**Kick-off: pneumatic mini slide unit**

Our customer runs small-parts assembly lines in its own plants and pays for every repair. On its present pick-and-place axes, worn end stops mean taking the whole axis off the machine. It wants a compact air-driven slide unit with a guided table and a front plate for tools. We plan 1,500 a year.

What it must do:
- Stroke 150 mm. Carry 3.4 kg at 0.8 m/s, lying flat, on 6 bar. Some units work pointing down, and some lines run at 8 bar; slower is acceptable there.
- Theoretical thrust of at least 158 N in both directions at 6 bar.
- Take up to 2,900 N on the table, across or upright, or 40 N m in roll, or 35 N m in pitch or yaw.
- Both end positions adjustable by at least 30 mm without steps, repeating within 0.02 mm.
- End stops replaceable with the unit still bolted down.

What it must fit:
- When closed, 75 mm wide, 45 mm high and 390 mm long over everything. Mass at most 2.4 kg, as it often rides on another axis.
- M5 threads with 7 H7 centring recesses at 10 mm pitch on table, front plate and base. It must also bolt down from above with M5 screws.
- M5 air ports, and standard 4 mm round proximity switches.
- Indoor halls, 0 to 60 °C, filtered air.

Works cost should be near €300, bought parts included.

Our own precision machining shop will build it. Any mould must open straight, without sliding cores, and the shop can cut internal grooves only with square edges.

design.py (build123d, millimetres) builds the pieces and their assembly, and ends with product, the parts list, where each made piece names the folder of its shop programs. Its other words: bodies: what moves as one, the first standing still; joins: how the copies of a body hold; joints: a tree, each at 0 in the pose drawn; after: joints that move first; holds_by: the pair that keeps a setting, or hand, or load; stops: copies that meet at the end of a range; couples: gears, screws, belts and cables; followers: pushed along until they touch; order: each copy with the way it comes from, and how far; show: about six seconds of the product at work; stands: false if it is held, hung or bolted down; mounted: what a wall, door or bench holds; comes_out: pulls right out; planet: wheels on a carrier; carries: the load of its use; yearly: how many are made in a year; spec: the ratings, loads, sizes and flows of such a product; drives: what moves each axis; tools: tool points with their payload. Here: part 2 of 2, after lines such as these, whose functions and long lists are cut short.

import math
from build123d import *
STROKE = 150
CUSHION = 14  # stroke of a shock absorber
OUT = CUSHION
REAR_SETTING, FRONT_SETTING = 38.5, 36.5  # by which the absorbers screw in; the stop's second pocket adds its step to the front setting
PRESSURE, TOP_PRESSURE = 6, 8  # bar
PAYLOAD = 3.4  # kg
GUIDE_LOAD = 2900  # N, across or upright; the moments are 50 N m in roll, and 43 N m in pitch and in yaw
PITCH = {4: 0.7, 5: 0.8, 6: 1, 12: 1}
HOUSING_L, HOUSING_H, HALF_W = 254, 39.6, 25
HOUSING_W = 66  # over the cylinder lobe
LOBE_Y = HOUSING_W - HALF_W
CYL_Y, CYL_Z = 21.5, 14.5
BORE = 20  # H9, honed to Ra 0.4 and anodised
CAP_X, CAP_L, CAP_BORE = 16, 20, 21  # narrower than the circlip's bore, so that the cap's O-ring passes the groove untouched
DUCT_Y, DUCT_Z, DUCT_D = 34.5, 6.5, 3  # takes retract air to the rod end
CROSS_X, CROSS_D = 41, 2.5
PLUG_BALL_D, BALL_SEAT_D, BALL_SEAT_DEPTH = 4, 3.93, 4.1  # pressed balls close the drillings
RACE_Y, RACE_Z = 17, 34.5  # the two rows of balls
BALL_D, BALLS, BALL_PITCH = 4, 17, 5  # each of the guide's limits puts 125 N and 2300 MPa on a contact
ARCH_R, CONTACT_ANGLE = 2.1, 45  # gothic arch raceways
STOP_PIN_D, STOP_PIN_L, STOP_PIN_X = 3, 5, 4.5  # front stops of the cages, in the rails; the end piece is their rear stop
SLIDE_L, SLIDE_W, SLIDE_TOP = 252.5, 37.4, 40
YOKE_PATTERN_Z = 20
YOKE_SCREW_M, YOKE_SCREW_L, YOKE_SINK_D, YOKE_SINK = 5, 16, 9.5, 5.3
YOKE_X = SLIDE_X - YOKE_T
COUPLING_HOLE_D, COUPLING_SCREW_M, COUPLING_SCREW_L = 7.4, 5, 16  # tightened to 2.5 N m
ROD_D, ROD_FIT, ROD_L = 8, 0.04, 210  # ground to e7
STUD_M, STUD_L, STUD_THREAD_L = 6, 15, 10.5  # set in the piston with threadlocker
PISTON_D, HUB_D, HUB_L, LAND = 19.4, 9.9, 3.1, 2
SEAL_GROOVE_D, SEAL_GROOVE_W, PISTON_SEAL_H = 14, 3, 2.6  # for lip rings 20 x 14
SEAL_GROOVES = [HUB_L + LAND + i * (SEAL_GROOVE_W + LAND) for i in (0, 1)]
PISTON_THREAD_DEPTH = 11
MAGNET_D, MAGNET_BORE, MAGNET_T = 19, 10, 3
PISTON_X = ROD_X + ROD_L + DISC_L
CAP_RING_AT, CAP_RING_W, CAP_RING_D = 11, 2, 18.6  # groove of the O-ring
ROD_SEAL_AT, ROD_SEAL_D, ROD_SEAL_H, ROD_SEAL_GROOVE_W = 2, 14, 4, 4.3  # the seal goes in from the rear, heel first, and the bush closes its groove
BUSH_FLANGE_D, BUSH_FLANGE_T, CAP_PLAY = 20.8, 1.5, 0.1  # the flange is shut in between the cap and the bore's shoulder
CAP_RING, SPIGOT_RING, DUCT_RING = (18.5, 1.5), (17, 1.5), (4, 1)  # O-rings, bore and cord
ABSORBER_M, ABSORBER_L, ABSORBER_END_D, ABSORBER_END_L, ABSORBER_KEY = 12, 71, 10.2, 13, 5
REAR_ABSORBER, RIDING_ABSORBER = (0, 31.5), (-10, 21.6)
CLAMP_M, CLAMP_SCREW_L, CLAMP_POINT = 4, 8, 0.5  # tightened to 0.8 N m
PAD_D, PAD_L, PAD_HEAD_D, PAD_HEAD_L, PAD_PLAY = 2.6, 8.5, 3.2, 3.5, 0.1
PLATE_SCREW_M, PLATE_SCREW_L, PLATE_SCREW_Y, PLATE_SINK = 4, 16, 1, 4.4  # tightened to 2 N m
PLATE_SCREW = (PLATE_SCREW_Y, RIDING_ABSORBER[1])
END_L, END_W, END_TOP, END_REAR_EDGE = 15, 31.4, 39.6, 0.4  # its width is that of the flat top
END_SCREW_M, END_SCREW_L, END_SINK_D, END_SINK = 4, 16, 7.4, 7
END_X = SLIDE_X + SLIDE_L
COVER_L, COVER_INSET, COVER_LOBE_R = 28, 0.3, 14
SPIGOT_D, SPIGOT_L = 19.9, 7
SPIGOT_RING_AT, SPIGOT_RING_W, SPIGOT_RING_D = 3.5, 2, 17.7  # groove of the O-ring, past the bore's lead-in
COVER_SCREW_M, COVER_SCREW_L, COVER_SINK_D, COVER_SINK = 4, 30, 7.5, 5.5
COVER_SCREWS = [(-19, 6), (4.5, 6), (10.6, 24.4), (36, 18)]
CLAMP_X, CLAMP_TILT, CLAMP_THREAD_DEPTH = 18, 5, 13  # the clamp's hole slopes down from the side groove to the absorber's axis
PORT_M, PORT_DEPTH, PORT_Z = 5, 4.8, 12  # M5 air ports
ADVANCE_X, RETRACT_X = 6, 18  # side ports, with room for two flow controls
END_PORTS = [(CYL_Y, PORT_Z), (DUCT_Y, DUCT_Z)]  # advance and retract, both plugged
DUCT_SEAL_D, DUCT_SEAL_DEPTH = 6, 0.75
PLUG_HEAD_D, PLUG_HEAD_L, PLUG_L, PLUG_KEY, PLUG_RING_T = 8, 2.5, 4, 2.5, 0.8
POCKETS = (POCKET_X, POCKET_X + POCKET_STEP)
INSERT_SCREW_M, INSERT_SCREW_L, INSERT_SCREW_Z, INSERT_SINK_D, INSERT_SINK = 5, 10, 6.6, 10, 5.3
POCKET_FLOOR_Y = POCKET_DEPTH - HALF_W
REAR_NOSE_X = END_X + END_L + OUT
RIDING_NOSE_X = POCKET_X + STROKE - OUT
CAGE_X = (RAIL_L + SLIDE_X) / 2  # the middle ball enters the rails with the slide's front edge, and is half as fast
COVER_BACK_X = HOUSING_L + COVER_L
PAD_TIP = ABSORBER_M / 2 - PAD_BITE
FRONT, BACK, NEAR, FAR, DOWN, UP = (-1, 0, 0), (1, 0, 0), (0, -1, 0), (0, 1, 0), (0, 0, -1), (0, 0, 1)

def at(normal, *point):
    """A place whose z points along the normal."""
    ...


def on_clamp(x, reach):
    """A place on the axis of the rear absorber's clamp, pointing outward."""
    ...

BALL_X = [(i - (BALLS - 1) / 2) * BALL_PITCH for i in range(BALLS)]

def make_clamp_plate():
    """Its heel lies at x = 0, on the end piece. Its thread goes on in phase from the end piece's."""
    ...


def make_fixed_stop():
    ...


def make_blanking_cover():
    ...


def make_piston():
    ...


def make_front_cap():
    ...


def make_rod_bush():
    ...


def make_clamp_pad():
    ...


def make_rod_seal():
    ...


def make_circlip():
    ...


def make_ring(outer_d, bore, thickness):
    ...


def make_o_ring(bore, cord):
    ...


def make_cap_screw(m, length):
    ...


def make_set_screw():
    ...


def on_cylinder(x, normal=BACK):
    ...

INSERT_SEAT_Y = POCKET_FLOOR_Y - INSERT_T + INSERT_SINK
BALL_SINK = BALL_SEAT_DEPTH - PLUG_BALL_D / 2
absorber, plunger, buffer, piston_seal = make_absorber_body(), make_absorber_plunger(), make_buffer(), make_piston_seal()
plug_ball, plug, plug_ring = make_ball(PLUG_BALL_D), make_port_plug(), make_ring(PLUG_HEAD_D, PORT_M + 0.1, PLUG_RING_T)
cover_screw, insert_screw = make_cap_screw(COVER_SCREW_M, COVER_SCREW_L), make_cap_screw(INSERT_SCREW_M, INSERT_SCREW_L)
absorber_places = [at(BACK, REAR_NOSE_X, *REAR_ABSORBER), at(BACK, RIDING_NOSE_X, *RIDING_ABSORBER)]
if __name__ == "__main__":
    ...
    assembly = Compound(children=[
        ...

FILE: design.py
        on_cylinder(PISTON_X + HUB_L - MAGNET_T) * make_ring(MAGNET_D, MAGNET_BORE, MAGNET_T),  # Magnet ring-1
        on_cylinder(PISTON_X) * make_piston(),  # Piston-1
        on_cylinder(PISTON_X + SEAL_GROOVES[0] + SEAL_GROOVE_W, FRONT) * piston_seal,  # Piston seal-1
        on_cylinder(PISTON_X + SEAL_GROOVES[1]) * piston_seal,  # Piston seal-2
        on_cylinder(CAP_X) * make_front_cap(),  # Front cap-1
        on_cylinder(CAP_X + CAP_L + BUSH_FLANGE_T, FRONT) * make_rod_bush(),  # Rod bush-1
        on_cylinder(CAP_X + ROD_SEAL_AT) * make_rod_seal(),  # Rod seal-1
        on_cylinder(CAP_X + CAP_RING_AT + CAP_RING_W / 2) * make_o_ring(*CAP_RING),  # Cap O-ring-1
        on_cylinder(CAP_X, FRONT) * make_circlip(),  # Circlip-1
        on_cylinder(HOUSING_L - SPIGOT_RING_AT - SPIGOT_RING_W / 2) * make_o_ring(*SPIGOT_RING),  # Spigot O-ring-1
        at(BACK, HOUSING_L + DUCT_SEAL_DEPTH / 2, DUCT_Y, DUCT_Z) * make_o_ring(*DUCT_RING),  # Duct O-ring-1
        Location((BALL_SINK, DUCT_Y, DUCT_Z)) * plug_ball,  # Passage ball-1
        Location((CROSS_X, LOBE_Y - BALL_SINK, DUCT_Z)) * plug_ball,  # Passage ball-2
        Location((HOUSING_L + RETRACT_X, DUCT_Y, COVER_INSET + BALL_SINK)) * plug_ball,  # Passage ball-3
        *[at(BACK, COVER_BACK_X - COVER_SINK, *p) * cover_screw for p in COVER_SCREWS],  # Cover screw
        *[at(BACK, COVER_BACK_X, *p) * plug_ring for p in END_PORTS],  # Plug sealing ring
        *[at(BACK, COVER_BACK_X + PLUG_RING_T, *p) * plug for p in END_PORTS],  # Port plug
        *[place * absorber for place in absorber_places],  # Shock absorber
        *[place * plunger for place in absorber_places],  # Absorber plunger
        on_clamp(HOUSING_L + CLAMP_X, PAD_TIP) * make_clamp_pad(),  # Clamp pad-1
        on_clamp(HOUSING_L + CLAMP_X, PAD_TIP + PAD_L + CLAMP_SCREW_L) * make_set_screw(),  # Clamp screw-1
        Location((END_X, 0, 0)) * make_clamp_plate(),  # Clamp plate-1
        at(BACK, END_X + END_L - PLATE_SINK, *PLATE_SCREW) * make_cap_screw(PLATE_SCREW_M, PLATE_SCREW_L),  # Clamp plate screw-1
        Location((POCKETS[0], POCKET_FLOOR_Y, 0)) * make_fixed_stop(),  # Fixed stop-1
        Location((POCKETS[1], POCKET_FLOOR_Y, 0)) * make_blanking_cover(),  # Blanking cover-1
        *[at(NEAR, x, INSERT_SEAT_Y, INSERT_SCREW_Z) * insert_screw for x in POCKETS],  # Pocket screw
    ])


def copies(name, first, last):
    return [f"{name}-{i}" for i in range(first, last + 1)]


def thread(male, m, start, end):
    """Along the piece's own z."""
    return {"male": male, "d": m, "pitch": PITCH[m], "from": [0, 0, start], "to": [0, 0, end]}


def setting_range(nose_in, setting):
    """Degrees of an absorber, from right out of its thread to the end of its setting."""
    return [360 * mm / PITCH[ABSORBER_M] for mm in (-nose_in - 1, setting)]


def put(names, way, travel):
    return {"put": [names] if isinstance(names, str) else names, "from": list(way), "travel": travel}


def made(folder, material, finish, **more):
    return {"folder": folder, "material": material, "finish": finish, **more}


def o_ring(size):
    return {"bought": "ORING {}x{}".format(*size), "material": "rubber HNBR", "finish": "black rubber"}


PISTON_AREA = math.pi * BORE**2 / 4
ABSORBER_NAME = "hydraulic shock absorber M12x1, 14 mm stroke, 4 J, progressive, with return spring and fixed stop"
ANODISED = "#e4e4e8 anodised aluminium"
CLAMP_WAY = tuple(on_clamp(0, 0).z_axis.direction)
NEAR_BALLS, FAR_BALLS = copies("Guide ball", 1, BALLS), copies("Guide ball", BALLS + 1, 2 * BALLS)

product = {
    "name": "Pneumatic mini slide, size 16, 150 mm stroke",
    "yearly": 1500,
    "pieces": {
        "Housing": made("housing", "aluminium 6061-T6", ANODISED, set=True),
        "Rear cover": made("rear_cover", "aluminium 6061-T6", ANODISED),
        "Yoke plate": made("yoke_plate", "aluminium 6061-T6", ANODISED),
        "Slide": made("slide", "bearing steel 100Cr6", "#b3aba8 ground steel"),
        "Guide rail": made("guide_rail", "bearing steel 100Cr6", "ground steel"),
        "Ball cage": made("ball_cage", "acetal (POM)", "white plastic"),
        "End piece": made("end_piece", "steel C45", "nickel"),
        "Fixed stop": made("fixed_stop", "alloy steel 42CrMo4", "nickel"),
        "Blanking cover": made("blanking_cover", "free-cutting steel 11SMnPb30", "nickel"),
        "Buffer": made("buffer", "rubber NBR", "dark grey rubber"),
        "Piston rod": made("piston_rod", "stainless steel 304", "stainless steel", threads=[thread(True, STUD_M, ROD_L + STUD_L, ROD_L + STUD_L - STUD_THREAD_L)]),
        "Piston": made("piston", "aluminium 6061-T6", "aluminium", threads=[thread(False, STUD_M, 0, PISTON_THREAD_DEPTH)]),
        "Piston disc": made("piston_disc", "aluminium 6061-T6", "aluminium"),
        "Wear ring": made("wear_ring", "acetal (POM)", "white plastic"),
        "Front cap": made("front_cap", "aluminium 6061-T6", ANODISED),
        "Rod bush": made("rod_bush", "acetal (POM)", "white plastic"),
        "Coupling sleeve": made("coupling_sleeve", "stainless steel 303", "stainless steel"),
        "Clamp pad": made("clamp_pad", "aluminium 6061-T6", "aluminium"),  # softer than the thread that it grips
        "Clamp plate": made("clamp_plate", "alloy steel 42CrMo4", "nickel"),
        "Shock absorber": {"bought": ABSORBER_NAME, "material": "steel", "finish": "nickel", "grams": 42, "threads": [thread(True, ABSORBER_M, 0, ABSORBER_L - ABSORBER_END_L)]},
        "Absorber plunger": {"bought": ABSORBER_NAME, "material": "stainless steel", "finish": "chrome", "grams": 3},
        "Guide ball": {"bought": f"BALL {BALL_D}"},
        "Passage ball": {"bought": f"BALL {PLUG_BALL_D}"},
        "Cage stop pin": {"bought": f"ISO2338 {STOP_PIN_D}x{STOP_PIN_L}"},
        "Dowel": {"bought": "hardened dowel pin 2 m6 x 8, steel, ISO 8734", "material": "hardened steel, 60 HRC", "finish": "ground steel", "grams": 0.2},
        "Magnet ring": {"bought": "ring magnet 19 x 10 x 3, magnetised along, plastic-bonded ferrite", "material": "ferrite magnet", "finish": "dark grey", "grams": 2.2},
        "Piston seal": {"bought": "pneumatic piston seal 20 x 14 x 2.6, HNBR u-cup, 12 bar", "material": "rubber HNBR", "finish": "black rubber", "grams": 0.4},
        "Rod seal": {"bought": "pneumatic rod seal with wiper 8 x 14 x 4, HNBR u-cup, 12 bar", "material": "rubber HNBR", "finish": "black rubber", "grams": 0.5},
        "Circlip": {"bought": "bore circlip DIN 472 22 x 1, groove 23 x 1.1", "material": "spring steel", "finish": "blackened spring steel", "grams": 1},
        "Cap O-ring": o_ring(CAP_RING),
        "Spigot O-ring": o_ring(SPIGOT_RING),
        "Duct O-ring": o_ring(DUCT_RING),
        "Port plug": {"bought": "screw plug M5, steel, hexagon socket 2.5", "material": "steel", "finish": "zinc steel", "grams": 1.3, "threads": [thread(True, PORT_M, 0, -PLUG_L)]},
        "Plug sealing ring": {"bought": "flat sealing ring 5.1 x 8 x 0.8, polyamide, for M5", "material": "PA6", "finish": "white plastic", "grams": 0.03},
        "Yoke screw": {"bought": f"ISO4762 M{YOKE_SCREW_M}x{YOKE_SCREW_L}", "finish": "zinc steel"},
        "Coupling screw": {"bought": f"ISO4762 M{COUPLING_SCREW_M}x{COUPLING_SCREW_L}", "finish": "zinc steel"},
        "Coupling washer": {"bought": f"ISO7089 M{COUPLING_SCREW_M}"},
        "End piece screw": {"bought": f"ISO4762 M{END_SCREW_M}x{END_SCREW_L}", "finish": "zinc steel"},
        "Cover screw": {"bought": f"ISO4762 M{COVER_SCREW_M}x{COVER_SCREW_L}", "finish": "zinc steel"},
        "Pocket screw": {"bought": f"ISO4762 M{INSERT_SCREW_M}x{INSERT_SCREW_L}", "finish": "zinc steel"},
        "Clamp screw": {"bought": f"ISO4026 M{CLAMP_M}x{CLAMP_SCREW_L}"},
        "Clamp plate screw": {"bought": f"ISO4762 M{PLATE_SCREW_M}x{PLATE_SCREW_L}", "finish": "zinc steel"},
    },
    "bodies": {
        "housing": ["Housing-1"],
        "slide": ["Slide-1", "End piece-1", "Yoke plate-1", *copies("Dowel", 1, 4), *copies("Yoke screw", 1, 2),
                  *copies("End piece screw", 1, 2), *copies("Buffer", 1, 2), "Piston rod-1", "Coupling sleeve-1", "Coupling washer-1", "Coupling screw-1", "Piston disc-1",
                  "Wear ring-1", "Magnet ring-1", "Piston-1", *copies("Piston seal", 1, 2), "Clamp plate-1", "Clamp plate screw-1"],
        "near cage": ["Ball cage-1", *NEAR_BALLS[1:]],
        "far cage": ["Ball cage-2", *FAR_BALLS[1:]],
        "near ball": NEAR_BALLS[:1],
        "far ball": FAR_BALLS[:1],
        "rear absorber": ["Shock absorber-1"],
        "riding absorber": ["Shock absorber-2"],
        "rear plunger": ["Absorber plunger-1"],
        "riding plunger": ["Absorber plunger-2"],
    },
    "joins": [
        *[[rail_copy, "Housing-1", "stake"] for rail_copy in copies("Guide rail", 1, 2)],
        *[[f"Cage stop pin-{i}", f"Guide rail-{i}", "press"] for i in (1, 2)],
        *[[f"Passage ball-{i + 1}", host, "press"] for i, host in enumerate(("Housing-1", "Housing-1", "Rear cover-1"))],
        *[[buffer_copy, "Yoke plate-1", "snap"] for buffer_copy in copies("Buffer", 1, 2)],
        *[[one, f"Ball cage-{i + 1}", "snap"] for i, row in enumerate((NEAR_BALLS, FAR_BALLS)) for one in row[1:]],
        ["Circlip-1", "Housing-1", "snap"],
    ],
    "joints": [
        {"name": "stroke", "type": "slide", "on": "housing", "moves": "slide", "at": [CAGE_X, 0, RACE_Z], "axis": FRONT, "range": [-OUT, STROKE - OUT]},
        *[{"name": name, "type": "slide", "on": "housing", "moves": name, "at": [CAGE_X, side * RACE_Y, RACE_Z], "axis": FRONT, "range": [-OUT / 2, (STROKE - OUT) / 2]}
          for name, side in (("near cage", -1), ("far cage", 1))],
        *[{"name": f"{row} ball", "type": "hinge", "on": f"{row} cage", "moves": f"{row} ball", "at": [CAGE_X + BALL_X[0], side * RACE_Y, RACE_Z], "axis": [0, 0, -side]}
          for row, side in (("near", -1), ("far", 1))],
        # Each end position is set by turning its absorber, and kept by a clamp on its thread.
        {"name": "rear setting", "type": "screw", "on": "housing", "moves": "rear absorber", "at": [COVER_BACK_X, *REAR_ABSORBER], "axis": FRONT, "pitch": PITCH[ABSORBER_M],
         "range": setting_range(COVER_BACK_X - REAR_NOSE_X, REAR_SETTING), "after": {"stroke": REAR_SETTING}, "comes_out": True, "holds_by": ["Clamp pad-1", "Shock absorber-1"]},
        {"name": "front setting", "type": "screw", "on": "slide", "moves": "riding absorber", "at": [END_X, *RIDING_ABSORBER], "axis": FRONT, "pitch": PITCH[ABSORBER_M],
         "range": setting_range(END_X + END_L - RIDING_NOSE_X, FRONT_SETTING), "comes_out": True, "holds_by": ["Clamp plate-1", "Shock absorber-2"]},
        {"name": "rear plunger", "type": "slide", "on": "rear absorber", "moves": "rear plunger", "at": [REAR_NOSE_X, *REAR_ABSORBER], "axis": BACK, "range": [0, CUSHION]},
        {"name": "riding plunger", "type": "slide", "on": "riding absorber", "moves": "riding plunger", "at": [RIDING_NOSE_X, *RIDING_ABSORBER], "axis": BACK, "range": [0, CUSHION]},
    ],
    "stops": [
        {"joint": "stroke", "at": -OUT, "between": ["End piece-1", "Shock absorber-1"]},
        {"joint": "stroke", "at": STROKE - OUT, "between": ["Shock absorber-2", "Fixed stop-1"]},
    ],
    "couples": [  # the balls roll on rail and slide, and so carry their cage along at half speed
        *[{"follows": f"{row} cage", "drive": "stroke", "ratio": 0.5, "between": [ball_copy, rail_copy], "friction": True, "planet": True}
          for row, ball_copy, rail_copy in (("near", NEAR_BALLS[0], "Guide rail-1"), ("far", FAR_BALLS[0], "Guide rail-2"))],
        *[{"follows": f"{row} ball", "drive": "stroke", "ratio": math.degrees(1 / (BALL_D * math.cos(math.radians(CONTACT_ANGLE)))), "between": [ball_copy, "Slide-1"], "friction": True, "planet": True}
          for row, ball_copy in (("near", NEAR_BALLS[0]), ("far", FAR_BALLS[0]))],
    ],
    "followers": [
        {"joint": "rear plunger", "between": ["Absorber plunger-1", "End piece-1"], "toward": -1},
        {"joint": "riding plunger", "between": ["Absorber plunger-2", "Fixed stop-1"], "toward": -1},
    ],
    # Supply: compressed air of 1 to 8 bar from the machine's 5/2 valve; its dump valve is the emergency stop. The unit has no electrics of its own.
    # Advance port -> spigot -> back of the piston: 188 N at 6 bar. Retract port -> duct -> cross drilling -> rod side: 158 N.
    "drives": [{"joint": "stroke", "by": ["Housing-1", "Piston-1"], "rated": round(PISTON_AREA * PRESSURE / 10), "peak": round(PISTON_AREA * TOP_PRESSURE / 10), "speed": 800}],
    "tools": [{"on": "Yoke plate-1", "at": [YOKE_X, 0, YOKE_PATTERN_Z], "payload_kg": PAYLOAD}],
    "order": [
        {"put": ["Housing-1"]},
        put("Passage ball-1", FRONT, 10),
        put("Passage ball-2", FAR, 10),
        put("Dowel-5", BACK, 10),
        {"group": "near rail", "steps": [{"put": ["Guide rail-1"]}, put("Cage stop pin-1", NEAR, 10)]},
        {"group": "far rail", "steps": [{"put": ["Guide rail-2"]}, put("Cage stop pin-2", FAR, 10)]},
        # The rails are laid in from the channel, spread against their seats' backs by a mandrel, and staked.
        *[{"put": [f"@{row} rail"], "path": [[0, -side * 5, 0], [0, 0, 15]]} for row, side in (("near", -1), ("far", 1))],
        {"group": "piston set", "steps": [
            {"put": ["Piston-1"]},
            put("Piston seal-1", FRONT, 15),
            put("Piston seal-2", BACK, 15),
            put("Magnet ring-1", FRONT, 10),
            put("Wear ring-1", FRONT, 10),
            put("Piston disc-1", FRONT, 10),
            put("Piston rod-1", FRONT, 20)]},
        put("@piston set", BACK, 275),
        {"group": "cap set", "steps": [{"put": ["Front cap-1"]}, put("Rod seal-1", BACK, 25), put("Rod bush-1", BACK, 20), put("Cap O-ring-1", BACK, 12)]},
        put("@cap set", FRONT, 55),
        put("Circlip-1", FRONT, 35),
        {"group": "near row", "steps": [{"put": ["Ball cage-1"]}, put(NEAR_BALLS, NEAR, 8)]},
        {"group": "far row", "steps": [{"put": ["Ball cage-2"]}, put(FAR_BALLS, FAR, 8)]},
        # Each row is stuck into its rail's raceway with grease, its middle ball at the rail's rear end. From there the slide rolls it to its place.
        put("@near row", BACK, 185),
        put("@far row", BACK, 185),
        {"group": "slide set", "steps": [
            {"put": ["Slide-1"]},
            put(copies("Dowel", 1, 2), FRONT, 10),
            put(copies("Dowel", 3, 4), BACK, 10),
            put("End piece-1", BACK, 10),
            put(copies("End piece screw", 1, 2), BACK, 25),
            put("Clamp plate-1", DOWN, 20),
            put("Clamp plate screw-1", BACK, 25),
            put(["Shock absorber-2", "Absorber plunger-2"], BACK, 40)]},
        put("@slide set", BACK, 280),
        {"group": "cover set", "steps": [
            {"put": ["Rear cover-1"]},
            put("Passage ball-3", DOWN, 10),
            put("Spigot O-ring-1", FRONT, 8),
            put("Duct O-ring-1", FRONT, 8),
            put(copies("Plug sealing ring", 1, 2), BACK, 8),
            put(copies("Port plug", 1, 2), BACK, 8)]},
        put("@cover set", BACK, 60),
        put(copies("Cover screw", 1, 4), BACK, 40),
        put("Coupling washer-1", FRONT, 10),
        {"group": "yoke set", "steps": [{"put": ["Yoke plate-1"]}, put(copies("Buffer", 1, 2), BACK, 15)]},
        put("@yoke set", FRONT, 15),
        put(copies("Yoke screw", 1, 2), FRONT, 25),
        put("Coupling sleeve-1", FRONT, 15),
        put("Coupling screw-1", FRONT, 25),
        put("Fixed stop-1", NEAR, 25),
        put("Blanking cover-1", NEAR, 12),
        put(copies("Pocket screw", 1, 2), NEAR, 20),
        put(["Shock absorber-1", "Absorber plunger-1"], BACK, 35),
        put("Clamp pad-1", CLAMP_WAY, 25),
        put("Clamp screw-1", CLAMP_WAY, 15),
    ],
    "show": [
        {"move": {"stroke": -OUT}, "seconds": 0.6},
        {"move": {"stroke": STROKE - OUT}, "seconds": 1.4},
        {"move": {"stroke": -OUT}, "seconds": 1.4},
        {"move": {"stroke": STROKE - OUT}, "seconds": 1.2},
        {"move": {"stroke": 0}, "seconds": 1.4},
    ],
    "carries": [{"on": ["Yoke plate-1"], "newtons": round(9.81 * PAYLOAD)}],
    "stands": False,
    "mounted": ["Housing-1"],
    "spec": {
        "size": [None, HOUSING_W, SLIDE_TOP],
        "grams": 2102,
        "mates": [["Rear cover-1", "M5"], ["Slide-1", "M5"], ["Yoke plate-1", "M5"], ["Housing-1", "M5"]],
        "work": [{"drive": "stroke", "by": "fluid", "out": "stroke", "travel": STROKE, "newtons": 158, "rated": 188}],
        "loads": [*[{"on": "Slide-1", "newtons": GUIDE_LOAD, "way": way, "at": [CAGE_X, 0, RACE_Z]} for way in (DOWN, UP, NEAR, FAR)], {"in": "Housing-1", "bar": TOP_PRESSURE}],
        "flows": [
            {"of": "air", "bar": TOP_PRESSURE, "in": [HOUSING_L + ADVANCE_X, LOBE_Y - 2, PORT_Z], "out": [HOUSING_L - SPIGOT_L - 3, CYL_Y, CYL_Z], "bore": 2},
            {"of": "air", "bar": TOP_PRESSURE, "in": [HOUSING_L + RETRACT_X, LOBE_Y - 2, PORT_Z], "out": [CROSS_X + 10, CYL_Y, CYL_Z + 7], "bore": 2},
        ],
    },
}
